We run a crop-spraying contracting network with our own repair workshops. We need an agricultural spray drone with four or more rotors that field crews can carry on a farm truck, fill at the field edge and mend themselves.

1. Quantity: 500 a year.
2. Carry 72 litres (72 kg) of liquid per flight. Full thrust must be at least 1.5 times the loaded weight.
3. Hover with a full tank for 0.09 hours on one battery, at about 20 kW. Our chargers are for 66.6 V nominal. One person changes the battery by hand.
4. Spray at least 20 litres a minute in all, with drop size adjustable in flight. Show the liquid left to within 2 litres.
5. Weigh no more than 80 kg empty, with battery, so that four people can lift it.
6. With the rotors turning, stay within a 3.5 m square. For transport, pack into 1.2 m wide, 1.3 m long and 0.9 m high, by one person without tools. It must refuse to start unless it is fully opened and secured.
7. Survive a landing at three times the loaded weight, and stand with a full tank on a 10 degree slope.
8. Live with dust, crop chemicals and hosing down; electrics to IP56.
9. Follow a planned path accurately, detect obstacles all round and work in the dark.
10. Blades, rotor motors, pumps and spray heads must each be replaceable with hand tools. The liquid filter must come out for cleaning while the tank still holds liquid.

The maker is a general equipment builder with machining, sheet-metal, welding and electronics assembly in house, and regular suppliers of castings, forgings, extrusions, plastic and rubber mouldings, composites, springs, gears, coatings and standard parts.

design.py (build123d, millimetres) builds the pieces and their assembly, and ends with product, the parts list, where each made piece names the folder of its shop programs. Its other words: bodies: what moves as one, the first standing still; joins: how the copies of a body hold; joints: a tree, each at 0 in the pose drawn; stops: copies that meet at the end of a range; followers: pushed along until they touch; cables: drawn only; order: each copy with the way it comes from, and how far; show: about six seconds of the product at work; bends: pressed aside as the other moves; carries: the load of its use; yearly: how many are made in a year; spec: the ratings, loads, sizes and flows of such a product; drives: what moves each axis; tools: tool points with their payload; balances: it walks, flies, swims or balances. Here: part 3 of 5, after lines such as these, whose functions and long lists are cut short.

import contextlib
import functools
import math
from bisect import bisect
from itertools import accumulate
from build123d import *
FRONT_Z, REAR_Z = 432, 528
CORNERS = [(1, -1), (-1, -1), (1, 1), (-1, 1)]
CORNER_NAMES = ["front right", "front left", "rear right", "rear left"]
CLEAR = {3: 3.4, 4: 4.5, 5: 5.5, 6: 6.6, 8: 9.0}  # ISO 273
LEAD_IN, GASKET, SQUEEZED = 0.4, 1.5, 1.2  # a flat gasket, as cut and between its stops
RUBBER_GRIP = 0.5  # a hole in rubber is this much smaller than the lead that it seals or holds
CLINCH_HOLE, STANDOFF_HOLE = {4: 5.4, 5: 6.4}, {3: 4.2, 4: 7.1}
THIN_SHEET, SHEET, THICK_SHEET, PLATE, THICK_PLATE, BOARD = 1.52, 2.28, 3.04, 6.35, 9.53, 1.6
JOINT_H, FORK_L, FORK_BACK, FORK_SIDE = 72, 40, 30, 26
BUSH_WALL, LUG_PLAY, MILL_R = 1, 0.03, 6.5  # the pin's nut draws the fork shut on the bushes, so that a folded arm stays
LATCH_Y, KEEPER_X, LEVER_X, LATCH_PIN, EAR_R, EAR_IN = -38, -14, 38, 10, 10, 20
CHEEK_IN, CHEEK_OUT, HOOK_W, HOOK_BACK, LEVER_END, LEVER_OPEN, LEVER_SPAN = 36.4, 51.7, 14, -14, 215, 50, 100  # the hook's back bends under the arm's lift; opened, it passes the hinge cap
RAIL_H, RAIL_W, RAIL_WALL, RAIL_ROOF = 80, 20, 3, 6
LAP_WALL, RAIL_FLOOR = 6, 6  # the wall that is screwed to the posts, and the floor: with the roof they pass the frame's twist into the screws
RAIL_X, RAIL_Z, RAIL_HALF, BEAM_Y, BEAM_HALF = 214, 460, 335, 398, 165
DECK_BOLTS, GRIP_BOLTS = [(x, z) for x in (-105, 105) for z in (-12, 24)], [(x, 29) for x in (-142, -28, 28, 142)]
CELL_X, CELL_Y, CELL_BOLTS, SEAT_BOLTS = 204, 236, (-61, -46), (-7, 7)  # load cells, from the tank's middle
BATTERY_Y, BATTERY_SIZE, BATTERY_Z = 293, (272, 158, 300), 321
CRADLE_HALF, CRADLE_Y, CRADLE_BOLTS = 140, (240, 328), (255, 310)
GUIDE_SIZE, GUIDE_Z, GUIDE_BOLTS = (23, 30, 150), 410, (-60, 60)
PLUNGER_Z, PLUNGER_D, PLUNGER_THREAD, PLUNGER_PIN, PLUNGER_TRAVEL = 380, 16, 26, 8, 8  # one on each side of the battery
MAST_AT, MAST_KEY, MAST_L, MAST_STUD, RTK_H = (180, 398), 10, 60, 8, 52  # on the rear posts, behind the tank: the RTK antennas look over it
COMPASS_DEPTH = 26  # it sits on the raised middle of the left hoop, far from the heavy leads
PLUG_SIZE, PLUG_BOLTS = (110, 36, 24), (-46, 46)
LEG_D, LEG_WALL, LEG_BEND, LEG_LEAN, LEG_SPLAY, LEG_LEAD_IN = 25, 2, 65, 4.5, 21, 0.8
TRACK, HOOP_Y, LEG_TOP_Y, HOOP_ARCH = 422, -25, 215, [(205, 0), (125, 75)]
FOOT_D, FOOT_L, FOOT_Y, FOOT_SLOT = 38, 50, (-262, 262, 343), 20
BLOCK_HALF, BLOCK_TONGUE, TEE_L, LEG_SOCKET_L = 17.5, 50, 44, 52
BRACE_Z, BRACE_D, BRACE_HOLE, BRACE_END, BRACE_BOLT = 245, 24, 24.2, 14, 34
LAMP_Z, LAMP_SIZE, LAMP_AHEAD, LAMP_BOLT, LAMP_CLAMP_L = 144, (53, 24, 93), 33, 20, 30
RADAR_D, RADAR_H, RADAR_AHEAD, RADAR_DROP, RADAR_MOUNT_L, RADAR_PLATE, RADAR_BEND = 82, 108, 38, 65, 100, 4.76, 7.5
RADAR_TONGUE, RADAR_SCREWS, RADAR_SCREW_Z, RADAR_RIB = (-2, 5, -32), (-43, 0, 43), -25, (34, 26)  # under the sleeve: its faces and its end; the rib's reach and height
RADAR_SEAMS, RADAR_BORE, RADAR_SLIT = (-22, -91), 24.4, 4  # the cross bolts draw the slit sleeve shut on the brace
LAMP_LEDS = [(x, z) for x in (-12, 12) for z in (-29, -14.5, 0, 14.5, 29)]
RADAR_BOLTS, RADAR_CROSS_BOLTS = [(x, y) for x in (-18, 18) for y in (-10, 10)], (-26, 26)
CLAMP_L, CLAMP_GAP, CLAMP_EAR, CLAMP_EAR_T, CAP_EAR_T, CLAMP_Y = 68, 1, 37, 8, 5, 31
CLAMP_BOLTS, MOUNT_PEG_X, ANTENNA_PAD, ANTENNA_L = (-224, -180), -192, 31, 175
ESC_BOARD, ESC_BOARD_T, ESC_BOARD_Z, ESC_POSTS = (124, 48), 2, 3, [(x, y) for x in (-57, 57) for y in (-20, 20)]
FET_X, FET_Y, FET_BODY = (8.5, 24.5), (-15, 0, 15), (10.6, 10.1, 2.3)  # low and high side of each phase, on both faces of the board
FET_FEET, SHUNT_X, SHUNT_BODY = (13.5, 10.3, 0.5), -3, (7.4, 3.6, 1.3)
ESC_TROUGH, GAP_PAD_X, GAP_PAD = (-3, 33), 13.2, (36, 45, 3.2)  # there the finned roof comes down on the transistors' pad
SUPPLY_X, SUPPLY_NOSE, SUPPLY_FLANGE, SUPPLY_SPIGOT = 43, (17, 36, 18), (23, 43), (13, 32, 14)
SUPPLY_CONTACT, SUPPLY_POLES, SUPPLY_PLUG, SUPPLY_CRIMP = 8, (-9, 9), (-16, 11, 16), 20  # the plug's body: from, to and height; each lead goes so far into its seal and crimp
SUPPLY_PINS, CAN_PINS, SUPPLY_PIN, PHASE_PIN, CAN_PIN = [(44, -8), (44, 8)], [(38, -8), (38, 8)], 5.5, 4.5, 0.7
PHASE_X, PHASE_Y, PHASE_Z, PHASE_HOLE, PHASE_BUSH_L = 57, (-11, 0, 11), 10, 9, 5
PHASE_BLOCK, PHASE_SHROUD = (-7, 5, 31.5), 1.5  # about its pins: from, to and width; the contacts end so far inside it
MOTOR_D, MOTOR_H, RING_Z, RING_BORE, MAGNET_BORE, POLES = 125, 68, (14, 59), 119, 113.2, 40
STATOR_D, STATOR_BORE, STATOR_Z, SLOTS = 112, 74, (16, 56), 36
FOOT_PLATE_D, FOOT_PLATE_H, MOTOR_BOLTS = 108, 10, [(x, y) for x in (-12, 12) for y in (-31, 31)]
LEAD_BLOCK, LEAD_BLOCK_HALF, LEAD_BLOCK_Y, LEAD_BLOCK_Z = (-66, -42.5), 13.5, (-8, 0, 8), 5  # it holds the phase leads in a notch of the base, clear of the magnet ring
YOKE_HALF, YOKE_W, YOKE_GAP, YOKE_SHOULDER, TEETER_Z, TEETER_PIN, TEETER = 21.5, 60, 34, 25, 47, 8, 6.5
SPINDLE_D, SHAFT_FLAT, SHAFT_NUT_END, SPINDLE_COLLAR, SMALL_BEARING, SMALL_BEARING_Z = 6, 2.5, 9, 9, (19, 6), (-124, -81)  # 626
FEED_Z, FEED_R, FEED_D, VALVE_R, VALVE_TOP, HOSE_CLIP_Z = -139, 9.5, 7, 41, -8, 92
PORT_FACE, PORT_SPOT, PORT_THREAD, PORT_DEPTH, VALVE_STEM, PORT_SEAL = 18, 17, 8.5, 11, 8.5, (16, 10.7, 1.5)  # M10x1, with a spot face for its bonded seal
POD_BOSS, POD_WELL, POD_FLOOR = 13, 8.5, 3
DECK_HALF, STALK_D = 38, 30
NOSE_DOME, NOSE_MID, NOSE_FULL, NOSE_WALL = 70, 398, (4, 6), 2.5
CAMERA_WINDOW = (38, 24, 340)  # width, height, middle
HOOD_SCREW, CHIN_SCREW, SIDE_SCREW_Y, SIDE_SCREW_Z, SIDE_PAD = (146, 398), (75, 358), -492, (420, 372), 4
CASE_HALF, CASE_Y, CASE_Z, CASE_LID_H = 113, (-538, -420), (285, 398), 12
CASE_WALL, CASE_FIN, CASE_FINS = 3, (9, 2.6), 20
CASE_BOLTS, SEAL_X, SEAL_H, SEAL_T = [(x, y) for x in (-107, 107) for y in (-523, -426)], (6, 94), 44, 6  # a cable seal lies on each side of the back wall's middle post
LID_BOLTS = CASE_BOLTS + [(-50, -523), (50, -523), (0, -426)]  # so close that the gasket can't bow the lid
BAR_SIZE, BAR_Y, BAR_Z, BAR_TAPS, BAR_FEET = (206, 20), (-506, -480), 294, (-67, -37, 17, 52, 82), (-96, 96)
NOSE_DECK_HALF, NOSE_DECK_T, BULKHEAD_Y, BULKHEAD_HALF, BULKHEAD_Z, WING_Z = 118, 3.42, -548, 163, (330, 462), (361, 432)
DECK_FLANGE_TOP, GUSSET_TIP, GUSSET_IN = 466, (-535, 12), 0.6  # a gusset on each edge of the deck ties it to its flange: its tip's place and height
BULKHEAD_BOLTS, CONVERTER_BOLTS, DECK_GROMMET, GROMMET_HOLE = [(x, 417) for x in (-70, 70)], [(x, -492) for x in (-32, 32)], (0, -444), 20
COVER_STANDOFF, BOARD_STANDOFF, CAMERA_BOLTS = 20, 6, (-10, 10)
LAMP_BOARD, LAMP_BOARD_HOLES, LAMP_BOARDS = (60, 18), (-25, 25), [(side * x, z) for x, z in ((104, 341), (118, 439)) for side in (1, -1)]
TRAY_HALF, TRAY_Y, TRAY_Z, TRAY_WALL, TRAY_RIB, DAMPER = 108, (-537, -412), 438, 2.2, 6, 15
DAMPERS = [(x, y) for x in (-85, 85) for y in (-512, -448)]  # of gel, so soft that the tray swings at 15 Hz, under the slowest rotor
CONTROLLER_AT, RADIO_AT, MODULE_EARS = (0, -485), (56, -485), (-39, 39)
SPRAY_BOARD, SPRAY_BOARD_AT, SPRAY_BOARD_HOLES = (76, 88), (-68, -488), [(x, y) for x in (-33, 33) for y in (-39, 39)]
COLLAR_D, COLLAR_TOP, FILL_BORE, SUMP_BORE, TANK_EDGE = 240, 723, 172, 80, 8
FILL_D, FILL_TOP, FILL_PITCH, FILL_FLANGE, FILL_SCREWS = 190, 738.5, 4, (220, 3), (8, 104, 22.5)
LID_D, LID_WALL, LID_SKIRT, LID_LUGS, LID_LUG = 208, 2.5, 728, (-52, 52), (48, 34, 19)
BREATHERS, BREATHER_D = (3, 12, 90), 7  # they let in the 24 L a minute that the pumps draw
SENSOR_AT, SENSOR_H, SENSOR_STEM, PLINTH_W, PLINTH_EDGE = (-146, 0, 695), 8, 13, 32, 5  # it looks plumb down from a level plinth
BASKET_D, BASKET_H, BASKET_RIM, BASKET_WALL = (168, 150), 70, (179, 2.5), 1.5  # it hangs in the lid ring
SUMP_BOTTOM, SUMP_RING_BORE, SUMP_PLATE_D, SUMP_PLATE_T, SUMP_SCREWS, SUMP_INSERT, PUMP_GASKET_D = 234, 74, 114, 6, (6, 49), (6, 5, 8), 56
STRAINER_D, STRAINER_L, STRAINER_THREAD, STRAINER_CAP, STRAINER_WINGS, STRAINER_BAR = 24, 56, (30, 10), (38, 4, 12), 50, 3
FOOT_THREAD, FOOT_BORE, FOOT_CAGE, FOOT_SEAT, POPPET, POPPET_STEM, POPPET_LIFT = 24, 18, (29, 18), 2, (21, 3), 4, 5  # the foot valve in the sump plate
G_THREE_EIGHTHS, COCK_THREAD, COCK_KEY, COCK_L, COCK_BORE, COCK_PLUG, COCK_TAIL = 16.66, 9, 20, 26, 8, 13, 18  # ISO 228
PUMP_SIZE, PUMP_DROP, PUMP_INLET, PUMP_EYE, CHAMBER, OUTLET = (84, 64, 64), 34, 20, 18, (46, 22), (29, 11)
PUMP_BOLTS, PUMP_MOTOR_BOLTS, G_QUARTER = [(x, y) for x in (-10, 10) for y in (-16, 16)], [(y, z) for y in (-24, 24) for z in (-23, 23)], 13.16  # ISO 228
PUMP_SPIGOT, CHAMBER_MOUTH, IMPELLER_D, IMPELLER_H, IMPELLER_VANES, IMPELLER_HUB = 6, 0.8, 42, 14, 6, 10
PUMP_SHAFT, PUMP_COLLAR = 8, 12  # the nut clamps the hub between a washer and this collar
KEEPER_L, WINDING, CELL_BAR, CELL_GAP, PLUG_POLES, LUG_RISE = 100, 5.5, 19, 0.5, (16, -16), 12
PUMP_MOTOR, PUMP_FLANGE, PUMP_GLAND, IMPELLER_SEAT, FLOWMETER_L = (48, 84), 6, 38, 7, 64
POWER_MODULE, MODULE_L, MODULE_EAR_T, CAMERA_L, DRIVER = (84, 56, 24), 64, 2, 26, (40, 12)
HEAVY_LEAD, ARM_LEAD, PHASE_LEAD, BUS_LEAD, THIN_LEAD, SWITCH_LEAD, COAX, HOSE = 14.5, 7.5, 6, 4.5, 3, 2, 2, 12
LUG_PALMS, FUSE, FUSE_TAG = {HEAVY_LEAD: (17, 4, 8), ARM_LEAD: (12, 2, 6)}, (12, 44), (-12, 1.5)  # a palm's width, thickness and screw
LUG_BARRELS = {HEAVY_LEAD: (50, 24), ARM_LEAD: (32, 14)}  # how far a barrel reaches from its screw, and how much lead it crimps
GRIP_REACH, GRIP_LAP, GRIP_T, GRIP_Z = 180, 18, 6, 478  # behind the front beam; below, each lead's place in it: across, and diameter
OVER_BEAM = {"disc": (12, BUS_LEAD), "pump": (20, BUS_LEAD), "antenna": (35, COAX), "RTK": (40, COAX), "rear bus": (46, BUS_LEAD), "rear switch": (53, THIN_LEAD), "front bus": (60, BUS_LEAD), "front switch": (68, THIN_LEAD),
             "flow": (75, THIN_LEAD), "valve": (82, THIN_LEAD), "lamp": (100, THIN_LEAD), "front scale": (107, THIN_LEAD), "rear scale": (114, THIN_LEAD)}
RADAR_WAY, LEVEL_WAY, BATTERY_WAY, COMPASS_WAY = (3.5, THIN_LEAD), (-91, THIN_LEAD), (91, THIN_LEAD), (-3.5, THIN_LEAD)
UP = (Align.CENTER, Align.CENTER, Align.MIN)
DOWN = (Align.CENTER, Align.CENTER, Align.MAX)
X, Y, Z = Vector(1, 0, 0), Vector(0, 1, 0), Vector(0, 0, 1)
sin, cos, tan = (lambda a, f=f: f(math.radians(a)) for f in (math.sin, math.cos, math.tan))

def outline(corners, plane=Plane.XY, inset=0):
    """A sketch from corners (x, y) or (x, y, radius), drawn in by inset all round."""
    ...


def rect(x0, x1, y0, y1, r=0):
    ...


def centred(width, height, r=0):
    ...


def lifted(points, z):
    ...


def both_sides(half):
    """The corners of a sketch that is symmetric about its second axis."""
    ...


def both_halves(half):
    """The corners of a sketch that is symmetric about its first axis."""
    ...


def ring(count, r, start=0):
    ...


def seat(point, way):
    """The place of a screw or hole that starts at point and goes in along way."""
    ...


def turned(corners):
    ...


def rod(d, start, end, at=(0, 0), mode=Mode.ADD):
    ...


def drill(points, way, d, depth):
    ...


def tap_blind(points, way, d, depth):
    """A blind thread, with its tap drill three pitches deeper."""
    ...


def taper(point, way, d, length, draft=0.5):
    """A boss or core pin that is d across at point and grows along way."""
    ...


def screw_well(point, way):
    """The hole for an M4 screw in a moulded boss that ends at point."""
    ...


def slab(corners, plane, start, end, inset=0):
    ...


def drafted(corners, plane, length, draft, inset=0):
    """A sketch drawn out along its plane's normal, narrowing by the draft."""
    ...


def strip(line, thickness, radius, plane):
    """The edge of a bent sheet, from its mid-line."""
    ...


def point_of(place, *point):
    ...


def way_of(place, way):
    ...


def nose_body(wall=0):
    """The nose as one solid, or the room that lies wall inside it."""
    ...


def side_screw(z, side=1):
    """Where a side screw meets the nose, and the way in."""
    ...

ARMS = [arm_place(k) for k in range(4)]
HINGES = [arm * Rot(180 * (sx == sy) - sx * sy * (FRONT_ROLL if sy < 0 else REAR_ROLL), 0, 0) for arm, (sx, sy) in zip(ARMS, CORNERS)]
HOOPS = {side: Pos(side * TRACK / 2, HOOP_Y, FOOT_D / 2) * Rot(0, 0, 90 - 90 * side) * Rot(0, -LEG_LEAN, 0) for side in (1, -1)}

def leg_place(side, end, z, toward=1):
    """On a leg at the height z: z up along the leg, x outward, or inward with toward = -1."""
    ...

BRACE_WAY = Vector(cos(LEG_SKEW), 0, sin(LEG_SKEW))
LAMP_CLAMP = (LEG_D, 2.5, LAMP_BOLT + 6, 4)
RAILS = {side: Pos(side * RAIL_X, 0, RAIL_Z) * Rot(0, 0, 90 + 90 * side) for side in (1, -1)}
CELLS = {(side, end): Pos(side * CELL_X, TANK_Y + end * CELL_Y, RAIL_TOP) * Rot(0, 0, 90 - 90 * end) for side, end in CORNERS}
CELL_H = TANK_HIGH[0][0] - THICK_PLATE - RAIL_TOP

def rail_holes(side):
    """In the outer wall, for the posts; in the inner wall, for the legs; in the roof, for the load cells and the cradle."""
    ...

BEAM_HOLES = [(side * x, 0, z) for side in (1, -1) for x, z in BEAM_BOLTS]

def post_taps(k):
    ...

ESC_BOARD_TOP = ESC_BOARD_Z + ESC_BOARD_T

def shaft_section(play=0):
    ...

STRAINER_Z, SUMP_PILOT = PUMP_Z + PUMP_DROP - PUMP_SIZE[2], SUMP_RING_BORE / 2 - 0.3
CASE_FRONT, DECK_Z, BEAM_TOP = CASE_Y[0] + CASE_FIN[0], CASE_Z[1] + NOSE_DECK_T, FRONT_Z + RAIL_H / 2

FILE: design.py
def case_profile():
    with BuildSketch() as profile:
        add(outline(rect(-CASE_HALF, CASE_HALF, CASE_FRONT, CASE_Y[1], 4)))
        with Locations((0, CASE_FRONT)), GridLocations(2 * (CASE_HALF - 6) / (CASE_FINS - 1), 0, CASE_FINS, 1):
            RectangleRounded(CASE_FIN[1], 2 * CASE_FIN[0], 1.2)
        add(outline(rect(-CASE_HALF, CASE_HALF, CASE_FRONT, CASE_Y[1], 4), inset=CASE_WALL), mode=Mode.SUBTRACT)
        with Locations(*LID_BOLTS):
            Circle(4.8)
    return profile.face()


def make_power_case():
    with BuildPart() as case:
        extrude(Plane.XY.offset(CASE_Z[0]) * case_profile(), CASE_Z[1] - CASE_Z[0], dir=Z)
        for side in (1, -1):
            add(slab(rect(*(side * x for x in SEAL_X), CASE_Z[0] - 10, CASE_Z[0] + SEAL_H, MILL_R), Plane.XZ, -CASE_Y[1], CASE_WALL + 0.5 - CASE_Y[1]), mode=Mode.SUBTRACT)
        tap_blind(lifted(LID_BOLTS, CASE_Z[0]), Z, 4, 10)
        tap_blind(lifted(CASE_BOLTS, CASE_Z[1]), -Z, 4, 10)
    return case.part


LID_RIM, LID_STOP, LID_BOSS = CASE_Z[0] - SQUEEZED, 7.5, 12
LID_DOWN, LID_DEPTH = Plane((0, 0, LID_RIM), x_dir=-X, z_dir=-Z), CASE_LID_H - SQUEEZED
CASE_LID_PLAN = rect(-CASE_HALF, CASE_HALF, CASE_FRONT, CASE_Y[1], 4)
BAR_POSTS = [(x, y) for x in BAR_FEET for y in BAR_Y]


def lid_boss(x, y):
    """It runs square into the wall beside it."""
    r = LID_BOSS / 2
    xs = sorted((x - math.copysign(r, x), x + math.copysign(3 * r if (x, y) in CASE_BOLTS else r, x)))
    ys = (y - r, y + 3 * r) if y > sum(CASE_Y) / 2 else (y - 3 * r, y + r)
    return drafted(rect(*xs, *ys, r - 0.5), Plane.XY.offset(LID_RIM - LID_DEPTH), LID_DEPTH + 1, 1)


def make_case_lid():
    with BuildPart() as lid:
        add(drafted(CASE_LID_PLAN, LID_DOWN, LID_DEPTH, 2))
        add(drafted(CASE_LID_PLAN, LID_DOWN, LID_DEPTH - 2.5, 2, 2.5).cut(*(lid_boss(*at) for at in LID_BOLTS)), mode=Mode.SUBTRACT)
        add([taper((x, y, CASE_Z[0]), -Z, LID_STOP, SQUEEZED + 1, 2) for x, y in LID_BOLTS])
        add([taper((x, y, BAR_Z), -Z, 8.5, BAR_Z - CASE_Z[0] + CASE_LID_H - 1, 1) for x, y in BAR_POSTS])
        add([hole for x, y in LID_BOLTS for hole in (screw_well((x, y, LID_RIM), -Z), taper((x, y, LID_RIM - 1), Z, CLEAR[4], SQUEEZED + 2))] + [taper((x, y, BAR_Z), -Z, 3.5, 18, -0.5) for x, y in BAR_POSTS], mode=Mode.SUBTRACT)
    return lid.part


def make_case_gasket():
    with BuildPart() as gasket:
        extrude(outline(CASE_LID_PLAN), GASKET)
        extrude(outline(rect(11.5 - CASE_HALF, CASE_HALF - 11.5, CASE_FRONT + 6, CASE_Y[1] - 6, 3)), GASKET, mode=Mode.SUBTRACT)
        for at in LID_BOLTS[len(CASE_BOLTS):]:
            rod(11.8, 0, GASKET, at)
        drill(lifted(LID_BOLTS, 0), Z, LID_STOP + 0.5, GASKET)
    return gasket.part


LUG_Z = BAR_Z + PLATE + LUG_RISE
LUGS = [(side * x, y, HEAVY_LEAD if x == BAR_TAPS[2] else ARM_LEAD) for side, y in zip((1, -1), BAR_Y) for x in BAR_TAPS]  # place, and the lead's diameter


def make_cable_seal(upper=True):
    """Two halves, parted along the leads: the lid's screws squeeze them on the leads, and no lug has to pass a hole."""
    parting = LUG_Z - CASE_Z[0]
    inner, outer = SEAL_X
    corners = [(inner, parting - RUBBER_GRIP), (outer, parting - RUBBER_GRIP), (outer, SEAL_H, MILL_R), (inner, SEAL_H, MILL_R)] if upper else rect(inner, outer, 0, parting + RUBBER_GRIP)
    with BuildPart() as seal:
        with BuildSketch():
            add(outline(corners))
            for x, _, d in LUGS:
                with Locations((x, parting)):
                    Circle((d - RUBBER_GRIP) / 2, mode=Mode.SUBTRACT)
        extrude(amount=SEAL_T)
    return seal.part


GRIP_PLANE = Plane.XZ.offset(BEAM_Y - RAIL_W - GRIP_T)


def make_cord_grip():
    """The nose's back wall, from the front beam to the hood. It is set over the thin leads like a comb, and grips them"""
    hood = GRIP_PLANE.offset(GRIP_T).to_local_coords(nose_body(NOSE_WALL).intersect(GRIP_PLANE.offset(GRIP_T) * Face.make_rect(2000, 2000)).faces()[0])
    with BuildPart() as grip:
        with BuildSketch():
            add(outline(rect(-GRIP_REACH, GRIP_REACH, BEAM_TOP - GRIP_LAP, 600, 4)))
            add(hood, mode=Mode.INTERSECT)
            for x, d in [(side * x, d) for x, d in OVER_BEAM.values() for side in (1, -1)] + [RADAR_WAY, LEVEL_WAY, BATTERY_WAY, COMPASS_WAY]:
                SlotCenterPoint((x, BEAM_TOP - GRIP_LAP), (x, GRIP_Z), d - RUBBER_GRIP, mode=Mode.SUBTRACT)
            with Locations(*((x, FRONT_Z + z) for x, z in GRIP_BOLTS)):
                Circle(2.6, mode=Mode.SUBTRACT)
        extrude(amount=GRIP_T, dir=Z)
    return grip.part


def make_busbar():
    """Insulated with epoxy powder, but for the pads of its lugs."""
    with BuildPart() as bar:
        extrude(outline(centred(*BAR_SIZE, 3)), PLATE)
        for x, _, lead in LUGS[:len(BAR_TAPS)]:
            drill([(x, 0, 0)], Z, LUG_PALMS[lead][2], PLATE)
        drill([(x, 0, 0) for x in BAR_FEET], Z, 5, PLATE)
    return bar.part


DECK_LINE = [(BULKHEAD_Y + NOSE_DECK_T / 2, 428), (BULKHEAD_Y + NOSE_DECK_T / 2, DECK_Z - NOSE_DECK_T / 2), (-BEAM_Y - NOSE_DECK_T / 2, DECK_Z - NOSE_DECK_T / 2), (-BEAM_Y - NOSE_DECK_T / 2, DECK_FLANGE_TOP)]


def make_deck():
    with BuildPart() as deck:
        extrude(strip(DECK_LINE, NOSE_DECK_T, NOSE_DECK_T, Plane.YZ), NOSE_DECK_HALF, both=True)
        drill([(x, -BEAM_Y, FRONT_Z + z) for x, z in DECK_BOLTS], -Y, CLINCH_HOLE[5], NOSE_DECK_T)
        drill([(x, BULKHEAD_Y, z) for x, z in BULKHEAD_BOLTS], Y, CLINCH_HOLE[4], NOSE_DECK_T)
        drill(lifted(CASE_BOLTS + CONVERTER_BOLTS, DECK_Z), -Z, CLEAR[4], NOSE_DECK_T)
        drill(lifted(DAMPERS, DECK_Z), -Z, CLINCH_HOLE[4], NOSE_DECK_T)
        drill([(*DECK_GROMMET, DECK_Z)], -Z, GROMMET_HOLE, NOSE_DECK_T)
    return deck.part


def make_gusset():
    """Welded along the deck and its flange. The gussets lift the nose's pitching mode above the blades' passing."""
    back, (tip, high) = -BEAM_Y - NOSE_DECK_T, GUSSET_TIP
    with BuildPart() as gusset:
        extrude(outline([(tip, DECK_Z), (back - 5, DECK_Z), (back, DECK_Z + 5), (back, DECK_FLANGE_TOP - 1), (back - 12, DECK_FLANGE_TOP - 1, 5), (tip, DECK_Z + high, 5)]), NOSE_DECK_T)
    return gusset.part


def wing_seats(side):
    """Where the side screws meet the bulkhead's wing, and their way in."""
    point, way = side_screw(SIDE_SCREW_Z[0], side)
    outer = point + way * (NOSE_WALL + SIDE_PAD)
    return [p + way * (outer - p).dot(way) for p in (side_screw(z, side)[0] for z in SIDE_SCREW_Z)], way

def bulkhead_line():
    (point, _), way = wing_seats(1)
    middle, along = point + way * (SHEET / 2), Vector(way.Y, -way.X, 0)
    half = [(BULKHEAD_HALF, BULKHEAD_Y - SHEET / 2), *(tuple(middle + along * s)[:2] for s in (-17, 11))]
    return [(-x, y) for x, y in half[::-1]] + half


LAMP_POSTS = [(x + hole, z) for x, z in LAMP_BOARDS for hole in LAMP_BOARD_HOLES]


def make_bulkhead():
    with BuildPart() as bulkhead:
        extrude(strip(bulkhead_line(), SHEET, SHEET, Plane.XY.offset(BULKHEAD_Z[0])), BULKHEAD_Z[1] - BULKHEAD_Z[0], dir=Z)
        extrude(outline(both_sides([(138, BULKHEAD_Z[0], 5), (153, WING_Z[0], 2), (250, WING_Z[0]), (250, WING_Z[1]), (153, WING_Z[1], 2), (153, 446, 5), (136, BULKHEAD_Z[1], 5)]), Plane.XZ), 600, mode=Mode.INTERSECT)
        at = lambda points: [(x, BULKHEAD_Y, z) for x, z in points]
        drill(at(BULKHEAD_BOLTS + [(x, CAMERA_WINDOW[2]) for x in CAMERA_BOLTS]), -Y, CLEAR[4], SHEET)
        drill(at((side * x, z) for x, z in (HOOD_SCREW, CHIN_SCREW) for side in (1, -1)), -Y, STANDOFF_HOLE[4], SHEET)
        drill(at(LAMP_POSTS), -Y, STANDOFF_HOLE[3], SHEET)
        extrude(outline(rect(-45, 45, 434, 454, 9), Plane.XZ), 600, mode=Mode.SUBTRACT)  # way for the leads
        for side in (1, -1):
            drill(*wing_seats(side), CLINCH_HOLE[4], SHEET)
    return bulkhead.part


TRAY_TOP = TRAY_Z + TRAY_WALL + TRAY_RIB + 1
MODULE_POSTS = [(x, y + ear) for x, y in (CONTROLLER_AT, RADIO_AT) for ear in MODULE_EARS]
BOARD_POSTS = [(SPRAY_BOARD_AT[0] + x, SPRAY_BOARD_AT[1] + y) for x, y in SPRAY_BOARD_HOLES]


def make_tray():
    plan = rect(-TRAY_HALF, TRAY_HALF, *TRAY_Y, 8)
    floor = Plane.XY.offset(TRAY_Z + TRAY_WALL)
    with BuildPart() as tray:
        add(drafted(plan, Plane((0, 0, TRAY_TOP - 1), x_dir=-X, z_dir=-Z), TRAY_WALL + TRAY_RIB, 1))
        add(drafted(plan, floor, TRAY_RIB, -1, TRAY_WALL), mode=Mode.SUBTRACT)
        add([drafted(rect(x - 0.8, x + 0.8, TRAY_Y[0] + 1, TRAY_Y[1] - 1), floor, TRAY_RIB - 1, 1) for x in (-70, -25, 25, 70)])
        add([drafted(rect(1 - TRAY_HALF, TRAY_HALF - 1, y - 0.8, y + 0.8), floor, TRAY_RIB - 1.5, 1) for y in (-496, -466)])
        add([taper((x, y, DECK_Z + DAMPER), Z, POD_BOSS, TRAY_Z + 1 - DECK_Z - DAMPER) for x, y in DAMPERS])
        add([taper((x, y, TRAY_TOP), -Z, 6, TRAY_RIB + 2, 1) for x, y in MODULE_POSTS + BOARD_POSTS])
        add([screw_well((x, y, DECK_Z + DAMPER), Z) for x, y in DAMPERS], mode=Mode.SUBTRACT)
        drill(lifted(MODULE_POSTS + BOARD_POSTS, TRAY_TOP), -Z, 2.4, 12)
    return tray.part


# ---------------------------------------------------------------- standard parts

SOCKET_HEADS = {"ISO4762": {3: (5.5, 3, 2.5), 4: (7, 4, 3), 5: (8.5, 5, 4), 6: (10, 6, 5), 8: (13, 8, 6)}, "ISO7380": {3: (5.7, 1.65, 2), 4: (7.6, 2.2, 2.5), 5: (9.5, 2.75, 3), 6: (10.5, 3.3, 4)},
                "TAPPING": {2.9: (5.5, 2.4, 2), 4.2: (8, 3.5, 3)}}  # across, high, key
LOCK_NUTS, WASHER_M6, CLINCH_NUTS = {4: (7, 3.2, 5), 5: (8, 4.7, 6.2), 6: (10, 5.2, 7), 8: (13, 6.8, 9.2)}, (12, 6.4, 1.6), {4: 7.9, 5: 8.7}
LEVER_SCREW, TEETER_SCREW = (LATCH_PIN, LEVER_SPAN, 8, 13, 16, 7), (TEETER_PIN, YOKE_W, 6, 11, 13, 5.5)  # ISO 7379: shoulder, thread and head, each across and long


def hexagon(across, start, end, mode=Mode.ADD):
    extrude(outline(ring(6, across / 2 / cos(30)), Plane.XY.offset(start)), end - start, mode=mode)


def make_screw(standard, d, length):
    head, high, key = SOCKET_HEADS[standard][d]
    crown = [(head / 2, high, 0.1 * d)] if standard == "ISO4762" else [(head / 2, 0.2 * high), (0.36 * head, high, 0.5 * d)]
    with BuildPart() as screw:
        turned([(0, -length), (0.4 * d, -length), (d / 2, 0.1 * d - length), (d / 2, 0), (head / 2, 0), *crown, (0, high)])
        hexagon(key, 0.45 * high, high, Mode.SUBTRACT)
    return screw.part


def make_shoulder_screw(d, length, thread, thread_length, head, high):
    with BuildPart() as screw:
        rod(thread, -thread_length, 0)
        rod(d - 0.02, 0, length)
        rod(head, length, length + high)
        hexagon(d / 2, length + 0.4 * high, length + high, Mode.SUBTRACT)
    return screw.part


def make_lock_nut(d):
    across, body, high = LOCK_NUTS[d]
    with BuildPart() as nut:
        hexagon(across, 0, body)
        rod(0.92 * across, body, high)
        rod(d, 0, high, mode=Mode.SUBTRACT)
    return nut.part


def make_jam_nut(d):
    with BuildPart() as nut:
        hexagon(LOCK_NUTS[d][0], 0, d / 2)
        rod(d, 0, d / 2, mode=Mode.SUBTRACT)
    return nut.part


def make_set_screw(d, length):
    with BuildPart() as screw:
        turned([(0, 0), (d / 2, 0), (d / 2, 0.6 - length), (d / 2 - 0.6, -length), (0, -length)])
        hexagon(d / 2, -0.6 * d, 0, Mode.SUBTRACT)
    return screw.part


def make_flanged(d, length, flange, thickness, bore, edge=0):
    """A bush or a clinch nut: the flange stands on z = 0. edge: the round on its rim, which leads it into a fork."""
    with BuildPart() as piece:
        turned([(bore / 2, -length), (d / 2, -length), (d / 2, 0), (flange / 2, 0), (flange / 2, thickness, edge), (bore / 2, thickness)])
    return piece.part


def make_dowel(d, length):
    with BuildPart() as pin:
        rod(d, 0, length)
        chamfer(pin.edges().filter_by(GeomType.CIRCLE), d / 10)
    return pin.part


def make_insert(d, thread, length):
    with BuildPart() as insert:
        turned(rect(thread / 2, d / 2, -length, 0))
    return insert.part


def make_o_ring(bore, cord):
    with BuildPart() as seal:
        Torus((bore + cord) / 2, cord / 2)
    return seal.part


def make_buffer():
    with BuildPart() as buffer:
        rod(DAMPER, 0, DAMPER)
        rod(4, -10, 0)
        rod(4, DAMPER - 4, DAMPER, mode=Mode.SUBTRACT)
    return buffer.part


def make_grommet():
    r = GROMMET_HOLE / 2
    with BuildPart() as grommet:
        turned([(r - 2.5, 2, 0.4), (r + 2.5, 2, 0.8), (r + 2.5, 0, 0.8), (r, 0), (r, -NOSE_DECK_T), (r + 1.2, -NOSE_DECK_T), (r - 0.8, -NOSE_DECK_T - 2.5), (r - 2.5, -NOSE_DECK_T - 2.5, 0.4)])
    return grommet.part


def make_lug(lead):
    """Its barrel is cranked up and sleeved, so that the plus leads pass well above the minus bar."""
    (width, thickness, screw), (reach, crimp), r = LUG_PALMS[lead], LUG_BARRELS[lead], lead / 2 + 1
    heel, knee = screw + 1, reach - crimp - 1
    with BuildPart() as lug:
        extrude(outline(rect(-width / 2, width / 2, -width / 2 - 0.5, heel, 2)), thickness)
        extrude(outline([(heel - 0.5, 0), (heel + 1, 0), (knee + 0.5, LUG_RISE - r + 1), (knee + 0.5, LUG_RISE + r / 2), (heel - 0.5, thickness)], Plane.YZ), 0.7 * r, both=True)
        add(Solid.make_cylinder(r, reach - knee, Plane((0, knee, LUG_RISE), z_dir=Y)))
        rod(screw + 0.4, 0, thickness, mode=Mode.SUBTRACT)
        drill([(0, reach, LUG_RISE)], -Y, lead, crimp)
    return lug.part


def make_fuse():
    (d, length), (y, thickness) = FUSE, FUSE_TAG
    with BuildPart() as fuse:
        extrude(outline(rect(-6, 6, y, 6, 2)), thickness)
        rod(d, 0, length, (0, y))
        rod(6.4, 0, thickness, mode=Mode.SUBTRACT)
    return fuse.part


def make_plunger_body():
    with BuildPart() as body:
        rod(PLUNGER_D, -PLUNGER_THREAD, 0)
        hexagon(19, 0, 8)
        rod(PLUNGER_PIN + 0.06, -PLUNGER_THREAD, 8, mode=Mode.SUBTRACT)
    return body.part


def make_plunger_pin():
    r, tip = PLUNGER_PIN / 2, -PLUNGER_THREAD - PLUNGER_TRAVEL
    with BuildPart() as pin:
        turned([(0, tip), (r - 0.6, tip), (r, tip + 0.6), (r, 8.3), (9.5, 8.3), (9.5, 18, 6), (15.5, 25, 3), (15.5, 33, 4), (0, 37.3)])
    return pin.part


# ---------------------------------------------------------------- bought units

def make_stator():
    """The wound stack, with its end windings and the moulded block through which their leads leave."""
    (low, high), (outer, inner), half = STATOR_Z, LEAD_BLOCK, LEAD_BLOCK_HALF
    with BuildPart() as stator:
        with BuildSketch(Plane.XY.offset(low)):
            Circle(STATOR_D / 2)
            Circle(STATOR_BORE / 2, mode=Mode.SUBTRACT)
            with PolarLocations(STATOR_D / 2, SLOTS):
                Rectangle(4, 2.2, mode=Mode.SUBTRACT)
        extrude(amount=high - low)
        chamfer(stator.edges().filter_by(lambda e: e.geom_type == GeomType.CIRCLE and e.radius < STATOR_BORE / 2 + 1), 0.5)
        turned(rect(STATOR_BORE / 2 + 5, STATOR_D / 2 - 2.5, low - WINDING, high + WINDING, 3))
        extrude(outline(both_halves([(outer, half, 2), (inner, half, 7.5)]), Plane.XY.offset(0.5)), FOOT_PLATE_H - 0.5, dir=Z)
        extrude(outline(rect(inner - 8, inner - 2, -8, 8, 2), Plane.XY.offset(FOOT_PLATE_H)), low - FOOT_PLATE_H - 3)
        drill([(outer, y, LEAD_BLOCK_Z) for y in LEAD_BLOCK_Y], X, PHASE_LEAD, 14)
    return stator.part


def make_magnet_ring():
    with BuildPart() as magnets:
        turned(rect(RING_BORE / 2, MOTOR_D / 2, *RING_Z, 0.5))
        with BuildSketch(Plane.XY.offset(STATOR_Z[0])):
            with PolarLocations(MAGNET_BORE / 2 + 2, POLES):
                Rectangle(4, 7.4)
        extrude(amount=STATOR_Z[1] - STATOR_Z[0] - 1)
    return magnets.part


def make_gap_pad():
    """As it sits, with the transistors and the shunts pressed into it."""
    with BuildPart() as pad:
        extrude(outline(centred(*GAP_PAD[:2])), GAP_PAD[2])
        with Locations(*((x - GAP_PAD_X, y) for x in FET_X for y in FET_Y)):
            Box(*FET_BODY, align=UP, mode=Mode.SUBTRACT)
            Box(*FET_FEET, align=UP, mode=Mode.SUBTRACT)
        with Locations(*((SHUNT_X - GAP_PAD_X, y) for y in FET_Y)):
            Box(*SHUNT_BODY, align=UP, mode=Mode.SUBTRACT)
    return pad.part


def make_phase_socket():
    """One insulating block shrouds the three contacts, and their three pins clock it on the board. Each takes a lead's bullet plug in line with its bush."""
    (start, end, width), axis = PHASE_BLOCK, PHASE_Z - ESC_BOARD_TOP
    with BuildPart() as socket:
        extrude(outline(rect(start, end, -width / 2, width / 2, 1)), 2 * axis)
        for y in PHASE_Y:
            rod(PHASE_PIN, -ESC_BOARD_T - 0.5, 0, (0, y))
        drill([(end, y, axis) for y in PHASE_Y], -X, PHASE_LEAD, end - start - 1)
        drill([(end, y, axis) for y in PHASE_Y], -X, PHASE_LEAD + 1, PHASE_SHROUD)
    return socket.part


def make_supply_socket():
    """About its own middle, at the controller's heights: its pins stand in the board, and its nose passes down through the plate."""
    with BuildPart() as socket:
        with BuildSketch(Plane.XY.offset(SQUEEZED)):
            RectangleRounded(*SUPPLY_FLANGE, 7)
        extrude(amount=ESC_BOARD_Z - SQUEEZED)
        with BuildSketch(Plane.XY.offset(SQUEEZED)):
            RectangleRounded(*SUPPLY_NOSE[:2], 4)
        extrude(amount=-SQUEEZED - SUPPLY_NOSE[2])
        extrude(outline(centred(*SUPPLY_SPIGOT[:2], 2), Plane.XY.offset(-SUPPLY_NOSE[2]), -0.1), SUPPLY_SPIGOT[2], mode=Mode.SUBTRACT)
        for y in SUPPLY_POLES:
            rod(SUPPLY_CONTACT, SUPPLY_FLOOR, 2 - SUPPLY_NOSE[2], (0, y))
        for pins, d in ((SUPPLY_PINS, SUPPLY_PIN), (CAN_PINS, CAN_PIN)):
            for x, y in pins:
                rod(d, ESC_BOARD_Z, ESC_BOARD_TOP + 1, (x - SUPPLY_X, y))
        drill([(0, 0, SUPPLY_FLOOR)], Z, 4, SUPPLY_TAP)
    return socket.part


SUPPLY_FLOOR, SUPPLY_TAP, SUPPLY_SCREW_Z = SUPPLY_SPIGOT[2] - SUPPLY_NOSE[2], 6.5, -SUPPLY_NOSE[2] - SUPPLY_PLUG[2]
SUPPLY_LEAD_Z = -SUPPLY_NOSE[2] - SUPPLY_PLUG[2] / 2


def make_supply_plug():
    """An angled plug on the arm's leads, keyed by its spigot and locked by one screw between its poles."""
    (start, end, height), half = SUPPLY_PLUG, SUPPLY_NOSE[1] / 2
    with BuildPart() as plug:
        extrude(outline(rect(start, end, -half, half, 4), Plane.XY.offset(-SUPPLY_NOSE[2])), -height)
        extrude(outline(centred(*SUPPLY_SPIGOT[:2], 2), Plane.XY.offset(-SUPPLY_NOSE[2])), SUPPLY_SPIGOT[2])
        drill([(0, y, SUPPLY_FLOOR) for y in SUPPLY_POLES], -Z, SUPPLY_CONTACT + 0.05, SUPPLY_SPIGOT[2] - 1)
        drill([(start, y, SUPPLY_LEAD_Z) for y in SUPPLY_POLES], X, ARM_LEAD, SUPPLY_CRIMP)
        drill([(0, 0, SUPPLY_FLOOR)], -Z, CLEAR[4], SUPPLY_FLOOR - SUPPLY_SCREW_Z)
    return plug.part


def make_antenna():
    with BuildPart() as antenna:
        turned([(0, -7), (3, -7), (3, 0), (6, 0), (6, 18), (4.5, 24), (4, ANTENNA_L, 3), (0, ANTENNA_L)])
    return antenna.part


VALVE_SHOULDER = PORT_FACE + PORT_SEAL[2]


def make_valve():
    """Its stem turns in the body, so that it can be screwed in with the body upright."""
    with BuildPart() as valve:
        with Locations((VALVE_R, 0, 0)):
            add(Solid.revolve(outline([(0, FEED_Z - 9), (9, FEED_Z - 9, 2), (9, -88), (11, -86), (11, -46), (8, -44), (8, VALVE_TOP - 14), (9.5, VALVE_TOP - 13), (9.5, VALVE_TOP), (0, VALVE_TOP)], Plane.XZ), 360, Axis.Z))
        with Locations(seat((VALVE_SHOULDER, 0, FEED_Z), -X)):
            Cylinder(5, VALVE_STEM, align=DOWN)
            Cylinder(PORT_SEAL[0] / 2, VALVE_R - VALVE_SHOULDER, align=UP)
        drill([(VALVE_R, 0, VALVE_TOP)], -Z, FEED_D, VALVE_TOP - FEED_Z + 5)
        drill([(VALVE_R, 0, VALVE_TOP)], -Z, HOSE + 0.2, 12)
        drill([(0, 0, FEED_Z)], X, FEED_D - 0.5, VALVE_R)
    return valve.part


def make_hose_clip():
    with BuildPart() as clip:
        with BuildSketch():
            Circle(STALK_D / 2 + 6)
            add(outline(rect(0, VALVE_R + HOSE / 2 + 3, -9, 9, 8)))
            Circle(STALK_D / 2, mode=Mode.SUBTRACT)
            with Locations((VALVE_R, 0)):
                Circle(HOSE / 2 + 0.5, mode=Mode.SUBTRACT)
        extrude(amount=7, both=True)
    return clip.part


LAMP_FACE = Plane.XZ.offset(LAMP_AHEAD + LAMP_SIZE[1] / 2)


def make_lamp_lenses():
    with BuildPart() as lenses:
        extrude(outline(centred(38, 72), LAMP_FACE.offset(-3)), 1.5)
        with BuildSketch(LAMP_FACE.offset(-2)):
            with Locations(*LAMP_LEDS):
                Circle(5)
        extrude(amount=1.5)
    return lenses.part


def make_lamp():
    width, depth, height = LAMP_SIZE
    with BuildPart() as lamp:
        extrude(outline(centred(width, height, 4), LAMP_FACE), -depth)
        extrude(outline(centred(width - 6, height - 6, 2), LAMP_FACE), -1, mode=Mode.SUBTRACT)
        add(make_lamp_lenses(), mode=Mode.SUBTRACT)
        extrude(outline(rect(-LAMP_BOLT - 6, LAMP_BOLT + 6, -LAMP_AHEAD, -CLAMP_GAP)), LAMP_CLAMP_L / 2, both=True)
        rod(LEG_D, -height, height, mode=Mode.SUBTRACT)
        drill([(side * LAMP_BOLT, -CLAMP_GAP, 0) for side in (1, -1)], -Y, 4, 12)
    return lamp.part


def make_compass():
    """It sits on the tube as a lamp does, with the same clamp."""
    with BuildPart() as compass:
        extrude(outline(rect(-LAMP_BOLT - 6, LAMP_BOLT + 6, -COMPASS_DEPTH, -CLAMP_GAP, 3)), LAMP_CLAMP_L / 2, both=True)
        rod(LEG_D, -LAMP_CLAMP_L, LAMP_CLAMP_L, mode=Mode.SUBTRACT)
        drill([(side * LAMP_BOLT, -CLAMP_GAP, 0) for side in (1, -1)], -Y, 4, 12)
    return compass.part


def make_radar():
    r = RADAR_D / 2
    with BuildPart() as radar:
        turned([(0, 0), (r, 0, 2), *(corner for z in RADAR_SEAMS for corner in ((r, z), (r - 1, z), (r - 1, z - 1), (r, z - 1))), (r, -RADAR_H, 6), (0, -RADAR_H)])
        drill(lifted(RADAR_BOLTS, 0), -Z, 5, 9)
    return radar.part


CELL_WELL = 11


def make_load_cell():
    """A bending beam: one end on the rail, the other under the tank's seat. In a hard landing that end comes down on the rail, as its overload stop."""
    with BuildPart() as cell:
        extrude(outline([(-68, 0), (-39, 0), (-39, CELL_GAP), (14, CELL_GAP), (14, CELL_H), (-14, CELL_H), (-14, CELL_BAR), (-68, CELL_BAR)], Plane.YZ), 10, both=True)
        drill([(-10, y, 10.5) for y in (-32, -21)], X, 12, 20)
        drill([(0, y, 0) for y in CELL_BOLTS + SEAT_BOLTS], Z, CLEAR[5], CELL_H)
        drill([(0, y, 0) for y in SEAT_BOLTS], Z, 9.5, CELL_WELL)
    return cell.part


def make_blade_socket(play=0):
    length, width, height = PLUG_SIZE
    with BuildPart() as socket:
        extrude(outline(centred(length + 2 * play, width + 2 * play, 4)), height + play)
        for x in PLUG_POLES:
            extrude(outline(rect(x - 2.5, x + 2.5, -14, 14)), height + 20 + play)
            if not play:
                rod(HEAVY_LEAD + 3, -10, 0, (x, 0))
        if not play:
            drill([(x, 0, 0) for x in PLUG_BOLTS], Z, 5, 11)
    return socket.part


def make_battery():
    width, depth, height = BATTERY_SIZE
    groove = CRADLE_HALF - GUIDE_SIZE[0] - 0.4
    with BuildPart() as battery:
        extrude(outline(centred(width, depth, 12)), height)
        chamfer(battery.edges().group_by(Axis.Z)[-1], 6)
        extrude(outline(both_sides([(70, height - 1), (58, height + 42, 14)]), Plane.XZ), 11, both=True)
        extrude(outline(both_sides([(54, height), (47, height + 29, 8)]), Plane.XZ), 11, both=True, mode=Mode.SUBTRACT)
        for side in (1, -1):
            slot = rect(side * groove, side * width, -GUIDE_SIZE[1] / 2 - 0.3, GUIDE_SIZE[1] / 2 + 0.3)
            extrude(outline(slot), height - 60, mode=Mode.SUBTRACT)
            add(drafted(slot, Plane.XY, 36, 14, -36 * tan(14)), mode=Mode.SUBTRACT)  # the flare finds the guide, and pushes the pin back
            drill([(side * groove, 0, PLUNGER_Z - BATTERY_Z)], X * -side, PLUNGER_PIN + 0.3, PLUNGER_TRAVEL + 1)
        add(make_blade_socket(0.5), mode=Mode.SUBTRACT)
    return battery.part


BASKET_Z = FILL_TOP - BASKET_RIM[1] - 0.5


def make_lid_ring():
    r, flange = FILL_D / 2, COLLAR_TOP + FILL_FLANGE[1]
    with BuildPart() as ring_:
        turned([(FILL_BORE / 2, COLLAR_TOP), (FILL_FLANGE[0] / 2, COLLAR_TOP), (FILL_FLANGE[0] / 2, flange, 1), (r, flange), (r, FILL_TOP, 0.5), (FILL_BORE / 2, FILL_TOP)])
        drill(lifted(ring(*FILL_SCREWS), COLLAR_TOP), Z, CLEAR[4], FILL_FLANGE[1])
        rod(BASKET_RIM[0] + 1, BASKET_Z, FILL_TOP, mode=Mode.SUBTRACT)
    return ring_.part


def lid_lugs(wall=0):
    length, width, height = LID_LUG
    return [drafted(rect(x - length / 2, x + length / 2, -width / 2, width / 2, 6), Plane.XY.offset(FILL_TOP + 1 - 2 * bool(wall)), LID_WALL + height - 1 + 2 * bool(wall) - wall, 3, wall) for x in LID_LUGS]


def make_lid():
    r, top = FILL_D / 2, FILL_TOP + LID_WALL
    with BuildPart() as lid:
        turned([(0, top), (LID_D / 2 - 3, top, 2), (LID_D / 2, top - 7), (LID_D / 2 - 2.2, top - 7), (LID_D / 2 - 4.2, FILL_TOP), (r + LID_WALL, FILL_TOP), (r + LID_WALL, LID_SKIRT), (r + 0.6, LID_SKIRT), (r, LID_SKIRT + 1), (r, FILL_TOP), (0, FILL_TOP)])
        add(lid_lugs())
        add(lid_lugs(LID_WALL), mode=Mode.SUBTRACT)
        drill(lifted(ring(*BREATHERS), top), -Z, BREATHER_D, LID_WALL)
    return lid.part


def make_level_sensor():
    with BuildPart() as sensor:
        turned([(0, SENSOR_H), (10, SENSOR_H, 3), (10, 0), (4, 0), (4, -SENSOR_STEM), (0, -SENSOR_STEM)])
    return sensor.part


COCK_Z = -STRAINER_CAP[1] - STRAINER_CAP[2]


def make_strainer():
    """A basket on a wing cap, which screws out of the pump body by hand with the dirt in it. The bar across its mouth holds the foot valve open."""
    r, (thread_d, thread_l), (cap_d, cap_t, wing) = STRAINER_D / 2, STRAINER_THREAD, STRAINER_CAP
    with BuildPart() as strainer:
        turned([(0, COCK_Z), (r, COCK_Z), (r, -cap_t), (cap_d / 2, -cap_t, 1), (cap_d / 2, 0), (thread_d / 2, 0), (thread_d / 2, thread_l), (r, thread_l), (r, STRAINER_L), (r - 1.2, STRAINER_L), (r - 1.2, 0), (0, 0)])
        extrude(outline(centred(STRAINER_WINGS, 6, 2), Plane.XY.offset(-cap_t / 2)), -wing)
        for a in range(0, 360, 45):
            add(Rot(0, 0, a) * slab(rect(r - 3, r + 1, -3.3, 3.3), Plane.XY, thread_l + 3, STRAINER_L - 3), mode=Mode.SUBTRACT)
        extrude(outline(centred(STRAINER_D - 1, STRAINER_BAR), Plane.XY.offset(STRAINER_L)), -STRAINER_BAR)
        drill([(0, 0, COCK_Z)], Z, G_THREE_EIGHTHS, COCK_THREAD + 2)
        drill([(0, 0, 0)], -Z, COCK_BORE + 4, -COCK_Z)
    return strainer.part


def make_foot_valve():
    """It stands on the sump plate. Its spring, which isn't drawn, shuts it before the strainer has left its thread."""
    (d, high), r = FOOT_CAGE, FOOT_THREAD / 2
    with BuildPart() as body:
        turned([(FOOT_BORE / 2, -SUMP_PLATE_T), (r, -SUMP_PLATE_T), (r, 0), (d / 2, 0), (d / 2, high, 1), (POPPET_STEM / 2 + 0.1, high), (POPPET_STEM / 2 + 0.1, high - 4), (r, high - 4), (r, FOOT_SEAT), (FOOT_BORE / 2, FOOT_SEAT)])
        for a in (0, 90):
            add(Rot(0, 0, a) * slab(centred(2 * d, 13), Plane.XY, FOOT_SEAT, high - 4), mode=Mode.SUBTRACT)
    return body.part


def make_poppet():
    """As the strainer holds it, off its seat."""
    under = FOOT_SEAT + POPPET_LIFT
    with BuildPart() as poppet:
        rod(POPPET_STEM, STRAINER_Z + STRAINER_L - SUMP_BOTTOM, FOOT_CAGE[1] + POPPET_LIFT)
        rod(POPPET[0], under, under + POPPET[1])
    return poppet.part


COCK_AXIS = Plane.XZ.shift_origin((0, 0, -COCK_L / 2)).location


def make_drain_cock():
    """It takes a hose, through which the tank is drained and the strainer flushed."""
    with BuildPart() as body:
        hexagon(COCK_KEY, -COCK_L, 0)
        rod(G_THREE_EIGHTHS, 0, COCK_THREAD)
        rod(HOSE, -COCK_L - COCK_TAIL, -COCK_L)
        rod(COCK_BORE, -COCK_L - COCK_TAIL, COCK_THREAD, mode=Mode.SUBTRACT)
        drill([(0, -COCK_KEY / 2, -COCK_L / 2)], Y, COCK_PLUG + 0.06, COCK_KEY - 2)
    return body.part


def make_cock_plug():
    """Shut: its bore and its lever lie across the cock."""
    face = COCK_KEY / 2
    with BuildPart() as plug:
        rod(COCK_PLUG, 2.1 - face, face + 1)
        extrude(outline(rect(-COCK_PLUG / 2 - 1, 24, -COCK_PLUG / 2 - 1, COCK_PLUG / 2 + 1, 7), Plane.XY.offset(face + 1)), 4)
        drill([(-COCK_PLUG, 0, 0)], X, COCK_BORE, 2 * COCK_PLUG)
    return plug.part


def make_basket():
    """Its mesh isn't drawn."""
    (top, bottom), (rim, thick), wall = (d / 2 for d in BASKET_D), BASKET_RIM, BASKET_WALL
    with BuildPart() as basket:
        turned([(0, -BASKET_H), (bottom, -BASKET_H), (top, 0), (rim / 2, 0), (rim / 2, thick), (top - wall, thick), (top - wall, 0), (bottom - wall, wall - BASKET_H), (0, wall - BASKET_H)])
        add([Rot(0, 0, a) * slab(rect(bottom - 10, top + 5, -22, 22), Plane.XY, 6 - BASKET_H, -10) for a in range(0, 360, 45)], mode=Mode.SUBTRACT)
    return basket.part


def make_pump_motor():
    r = CHAMBER[0] / 2 - 0.05
    with BuildPart() as motor:
        turned([(0, -PUMP_SPIGOT), (r - 0.5, -PUMP_SPIGOT), (r, 0.5 - PUMP_SPIGOT), (r, -4.4), (r - 1.55, -4.4), (r - 1.55, -1.6), (r, -1.6), (r, 0), (PUMP_MOTOR[0] / 2, 0), (PUMP_MOTOR[0] / 2, PUMP_MOTOR[1], 3), (0, PUMP_MOTOR[1])])
        extrude(outline(centred(58, 58, 5)), PUMP_FLANGE)
        add(Solid.make_cylinder(7, 16, Plane((0, 2 - PUMP_MOTOR[0] / 2, PUMP_GLAND), z_dir=-Y)))
        drill(lifted(PUMP_MOTOR_BOLTS, 0), Z, CLEAR[4], PUMP_FLANGE)
        rod(PUMP_SHAFT + 0.06, -PUMP_SPIGOT, 50, mode=Mode.SUBTRACT)
        rod(PUMP_COLLAR + 0.5, -PUMP_SPIGOT, 0.1 - PUMP_SPIGOT / 2, mode=Mode.SUBTRACT)
    return motor.part


PUMP_SHAFT_END = -IMPELLER_SEAT - IMPELLER_HUB - WASHER_M6[2] - SHAFT_NUT_END


def make_pump_shaft():
    with BuildPart() as shaft:
        rod(PUMP_SHAFT, -IMPELLER_SEAT, 49.9)
        rod(PUMP_COLLAR, -IMPELLER_SEAT, -PUMP_SPIGOT / 2)
        extrude(Plane.XY.offset(-IMPELLER_SEAT) * shaft_section(), PUMP_SHAFT_END + IMPELLER_SEAT)
    return shaft.part


def make_flowmeter():
    with BuildPart() as meter:
        turned([(4.5, -7), (G_QUARTER / 2, -7), (G_QUARTER / 2, 0), (9, 0), (9, 9), (14, 9, 2), (14, 45, 2), (10.5, 45), (10.5, FLOWMETER_L), (HOSE / 2 + 0.1, FLOWMETER_L), (HOSE / 2 + 0.1, FLOWMETER_L - 14), (4.5, FLOWMETER_L - 14)])
        hexagon(17, 0, 7)
        rod(9, 0, 7, mode=Mode.SUBTRACT)
    return meter.part


def make_power_module():
    with BuildPart() as module:
        extrude(outline(centred(*POWER_MODULE[:2], 4)), -POWER_MODULE[2])
        drill([(x, 0, 0) for x, _ in CONVERTER_BOLTS], -Z, 4, 8)
    return module.part


def make_module(width, height):
    """A cased unit with two ears."""
    with BuildPart() as module:
        extrude(outline(centred(width, MODULE_L, 4)), height)
        chamfer(module.edges().group_by(Axis.Z)[-1], 1.5)
        extrude(outline(centred(14, 2 * MODULE_EARS[1] + 10, 4)), MODULE_EAR_T)
        drill([(0, y, 0) for y in MODULE_EARS], Z, 3.2, MODULE_EAR_T)
    return module.part


def make_mast():
    with BuildPart() as mast:
        hexagon(MAST_KEY, 0, MAST_L)
        rod(6, -MAST_STUD, 0)
        drill([(0, 0, MAST_L)], -Z, 6, MAST_STUD + 2)
    return mast.part


def make_rtk_antenna():
    with BuildPart() as antenna:
        turned([(0, -MAST_STUD), (3, -MAST_STUD), (3, 0), (11, 0), (10, RTK_H, 6), (0, RTK_H)])
    return antenna.part


def make_camera():
    width, height, _ = CAMERA_WINDOW
    with BuildPart() as camera:
        extrude(outline(centred(width - 1, height - 1, 2)), CAMERA_L)
        rod(13, CAMERA_L - 1, CAMERA_L, mode=Mode.SUBTRACT)
        drill([(x, 0, 0) for x in CAMERA_BOLTS], Z, 4, 8)
    return camera.part


# ---------------------------------------------------------------- where each copy lies, and how it gets there

HERE = Location()
PLACES, BODIES, JOINS, JOINTS, STOPS, BENDS, DRIVES, FOLLOWERS = {}, {"frame": []}, [], [], [], [], [], []
SCREW_KINDS = {"Cap screw": "ISO4762", "Button screw": "ISO7380", "Tapping screw": "TAPPING"}


def listed(vector):
    return [round(c, 4) + 0.0 for c in vector]


def join(kind, pieces, *others):
    """Joins each of the pieces to its partner among each of the others."""
    JOINS.extend([name, other[k * len(other) // len(pieces)], kind] for other in others for k, name in enumerate(pieces))


def screw_sizes(name):
    kind, size = name.rsplit(" ", 1)
    return SCREW_KINDS[kind], *(float(v) if "." in v else int(v) for v in size.lstrip("M").split("x"))


class Bench:
    """Takes down the order of assembly. Places and ways are given in its frame; what is put belongs to its body."""

    def __init__(self, frame, body, steps):
        self.frame, self.body, self.steps = frame, body, steps

    def at(self, place=HERE, body=None):
        return Bench(self.frame * place, body or self.body, self.steps)

    def point(self, *point):
        return listed(point_of(self.frame, *point))

    def way(self, way):
        return listed(way_of(self.frame, way))

    def copies(self, piece, places):
        first = len(PLACES.setdefault(piece, []))
        PLACES[piece] += [self.frame * place for place in places]
        names = [f"{piece}-{k + 1}" for k in range(first, len(PLACES[piece]))]
        BODIES.setdefault(self.body, []).extend(names)
        return names

    def step(self, names, come, travel):
        self.steps.append({"put": names, "from": self.way(come), "travel": travel})
        return names

    def put(self, piece, *places, come=Z, travel=40):
        return self.step(self.copies(piece, places or [HERE]), come, travel)

    def unit(self, fixed, moving, body, come=Z, travel=40):
        names = self.step(self.copies(fixed, [HERE]) + self.at(body=body).copies(moving, [HERE]), come, travel)
        return names[:1], names[1:]

    def insert(self, piece, points, way, travel=15):
        return self.put(piece, *(seat(p, way) for p in points), come=-way, travel=travel)

    def bring_in(self, piece, point, way, path):
        """path: its straight moves, from its place outward."""
        self.steps.append({"put": self.copies(piece, [seat(point, way)]), "path": [self.way(move) for move in path]})

    def screw(self, piece, points, way, room=2):
        return self.insert(piece, points, way, screw_sizes(piece)[2] + room)

    def bolt(self, piece, points, way, grip):
        self.screw(piece, points, way)
        self.insert("Lock nut M5", [Vector(p) + way * grip for p in points], -way)

    @contextlib.contextmanager
    def aside(self, name, come=Z, travel=40):
        group = Bench(self.frame, self.body, [])
        yield group
        self.steps.append({"group": name, "steps": group.steps})
        self.step([f"@{name}"], come, travel)

    def joint(self, name, on, kind="hinge", axis=Z, **more):
        JOINTS.append({"name": name, "type": kind, "on": on, "moves": self.body, "at": self.point(0, 0, 0), "axis": self.way(axis), **more})


def stop(joint, at, first, second):
    STOPS.append({"joint": joint, "at": at, "between": [first[0], second[0]]})

def build_hoop(bench, side):
    hoop = bench.put("Hoop" if side > 0 else "Hoop mirrored", HOOPS[side])
    join("glue", bench.at(HOOPS[side]).put("Foot", *(Pos(0, side * y, 0) * Rot(90, 0, 0) for y in FOOT_Y), come=-Z), hoop)
    for end in (-1, 1):
        for piece, z, toward in (("Tee", BRACE_Z, -1), ("Leg socket", RAIL_Z, 1)):
            leg, way = bench.at(leg_place(side, end, z, toward)), Y * (-end * side * toward)
            leg.put(piece, travel=RAIL_Z - z + 100)
            leg.bolt("Cap screw M5x45", [way * -BLOCK_HALF], way, 2 * BLOCK_HALF)
    leg = bench.at(leg_place(side, -1, LAMP_Z, side))
    clamp_on(leg, leg.unit("Leg lamp", "Leg lamp lenses", "frame", -Y)[0], hoop)
    if side < 0:
        arch = bench.at(COMPASS_AT)
        clamp_on(arch, arch.put("Compass", come=-Y), hoop)


def clamp_on(bench, saddle, hoop):
    clamp = bench.put("Lamp clamp", Rot(0, 0, 180), come=Y)
    bench.screw("Cap screw M4x16", [(x, CLAMP_GAP + LAMP_CLAMP[3], 0) for x in (LAMP_BOLT, -LAMP_BOLT)], -Y)
    join("clamp", saddle + clamp, hoop)


COMPASS_AT = HOOPS[-1] * Plane((0, 0, HOOP_ARCH[-1][1]), x_dir=-Z, z_dir=Y).location
BRACE_Y = {end: leg_place(1, end, BRACE_Z).position.Y for end in (-1, 1)}
RADAR_MOUNT_AT = Pos(0, BRACE_Y[-1], BRACE_Z)


def build_gear(bench):
    build_hoop(bench, 1)
    bench.put("Brace", *(Pos(0, y, BRACE_Z) * Rot(end * LEG_SPLAY, 0, 0) for end, y in BRACE_Y.items()), come=-X, travel=60)
    mount = bench.at(RADAR_MOUNT_AT)
    mount.put("Radar mount", come=-X, travel=260)
    mount.bolt("Cap screw M5x40", [(x, -16, 0) for x in RADAR_CROSS_BOLTS], Y, 32)
    with mount.aside("radar bracket", -Y, 20) as group:
        bracket = group.put("Radar bracket")
        join("weld", group.put("Radar rib", Pos(-THICK_SHEET / 2, RADAR_TONGUE[0] - RADAR_PLATE, RADAR_PLATE - RADAR_DROP) * Plane.YZ.location), bracket)
    mount.screw("Button screw M5x12", [(x, RADAR_TONGUE[0] - RADAR_PLATE, RADAR_SCREW_Z) for x in RADAR_SCREWS], Y)
    radar = mount.at(Pos(0, -RADAR_AHEAD, -RADAR_DROP))
    radar.put("Radar", come=-Z)
    radar.screw("Cap screw M5x12", lifted(RADAR_BOLTS, RADAR_PLATE), -Z)
    with bench.aside("left hoop", -X, 60) as left:
        build_hoop(left, -1)
    for side, end in CORNERS:
        way = Y * (end * side)
        bench.at(leg_place(side, end, BRACE_Z, -1)).bolt("Cap screw M5x45", [BRACE_WAY * BRACE_BOLT - way * BLOCK_HALF], way, 2 * BLOCK_HALF)


def build_frame(bench):
    for side, name in ((1, "Right rail"), (-1, "Left rail")):
        rail = bench.at(RAILS[side])
        rail.put(name, come=-X)
        rail.screw("Cap screw M6x12", [p - X * RAIL_WALL for p in rail_holes(side)[1]], X, RAIL_W)
    posts = [bench.at(Pos(arm.position)) for arm in ARMS]
    for k, post in enumerate(posts):
        points, way = post_taps(k)[0]
        corner = post.put(f"Post {CORNER_NAMES[k]}", come=way)
        post.screw("Cap screw M8x20", [p - way * LAP_WALL for p in points], way, RAIL_W)
        join("snap", bench.at(HINGES[k]).put("Loom liner", Pos(-FORK_L, 0, 0) * Rot(0, 90, 0), come=-X, travel=25), corner)
    for end, z in ((-1, FRONT_Z), (1, REAR_Z)):
        beam = bench.at(Pos(0, end * BEAM_Y, z) * Rot(0, 0, 90 + 90 * end))
        beam.put("Beam", come=Y)
        beam.screw("Cap screw M8x20", [Vector(p) + Y * LAP_WALL for p in BEAM_HOLES], -Y, RAIL_W)
    for (side, end), name in zip(CORNERS, CORNER_NAMES):
        with bench.at(CELLS[side, end]).aside(f"{name} scale") as scale:
            scale.put("Load cell")
            scale.put("Tank seat", Pos(0, 0, CELL_H + THICK_PLATE / 2) * Rot(0, 90 - 90 * side * end, 0))
            scale.screw("Cap screw M5x20", [(0, y, CELL_WELL) for y in SEAT_BOLTS], Z)
        bench.at(CELLS[side, end]).screw("Cap screw M5x25", [(0, y, CELL_BAR) for y in CELL_BOLTS], -Z)


BATTERY_AT = Pos(0, BATTERY_Y, BATTERY_Z)
PLUNGERS = {f"{name} plunger": Pos(side * (CRADLE_HALF + THICK_SHEET), BATTERY_Y, PLUNGER_Z) * Rot(0, side * 90, 0) for side, name in ((1, "right"), (-1, "left"))}
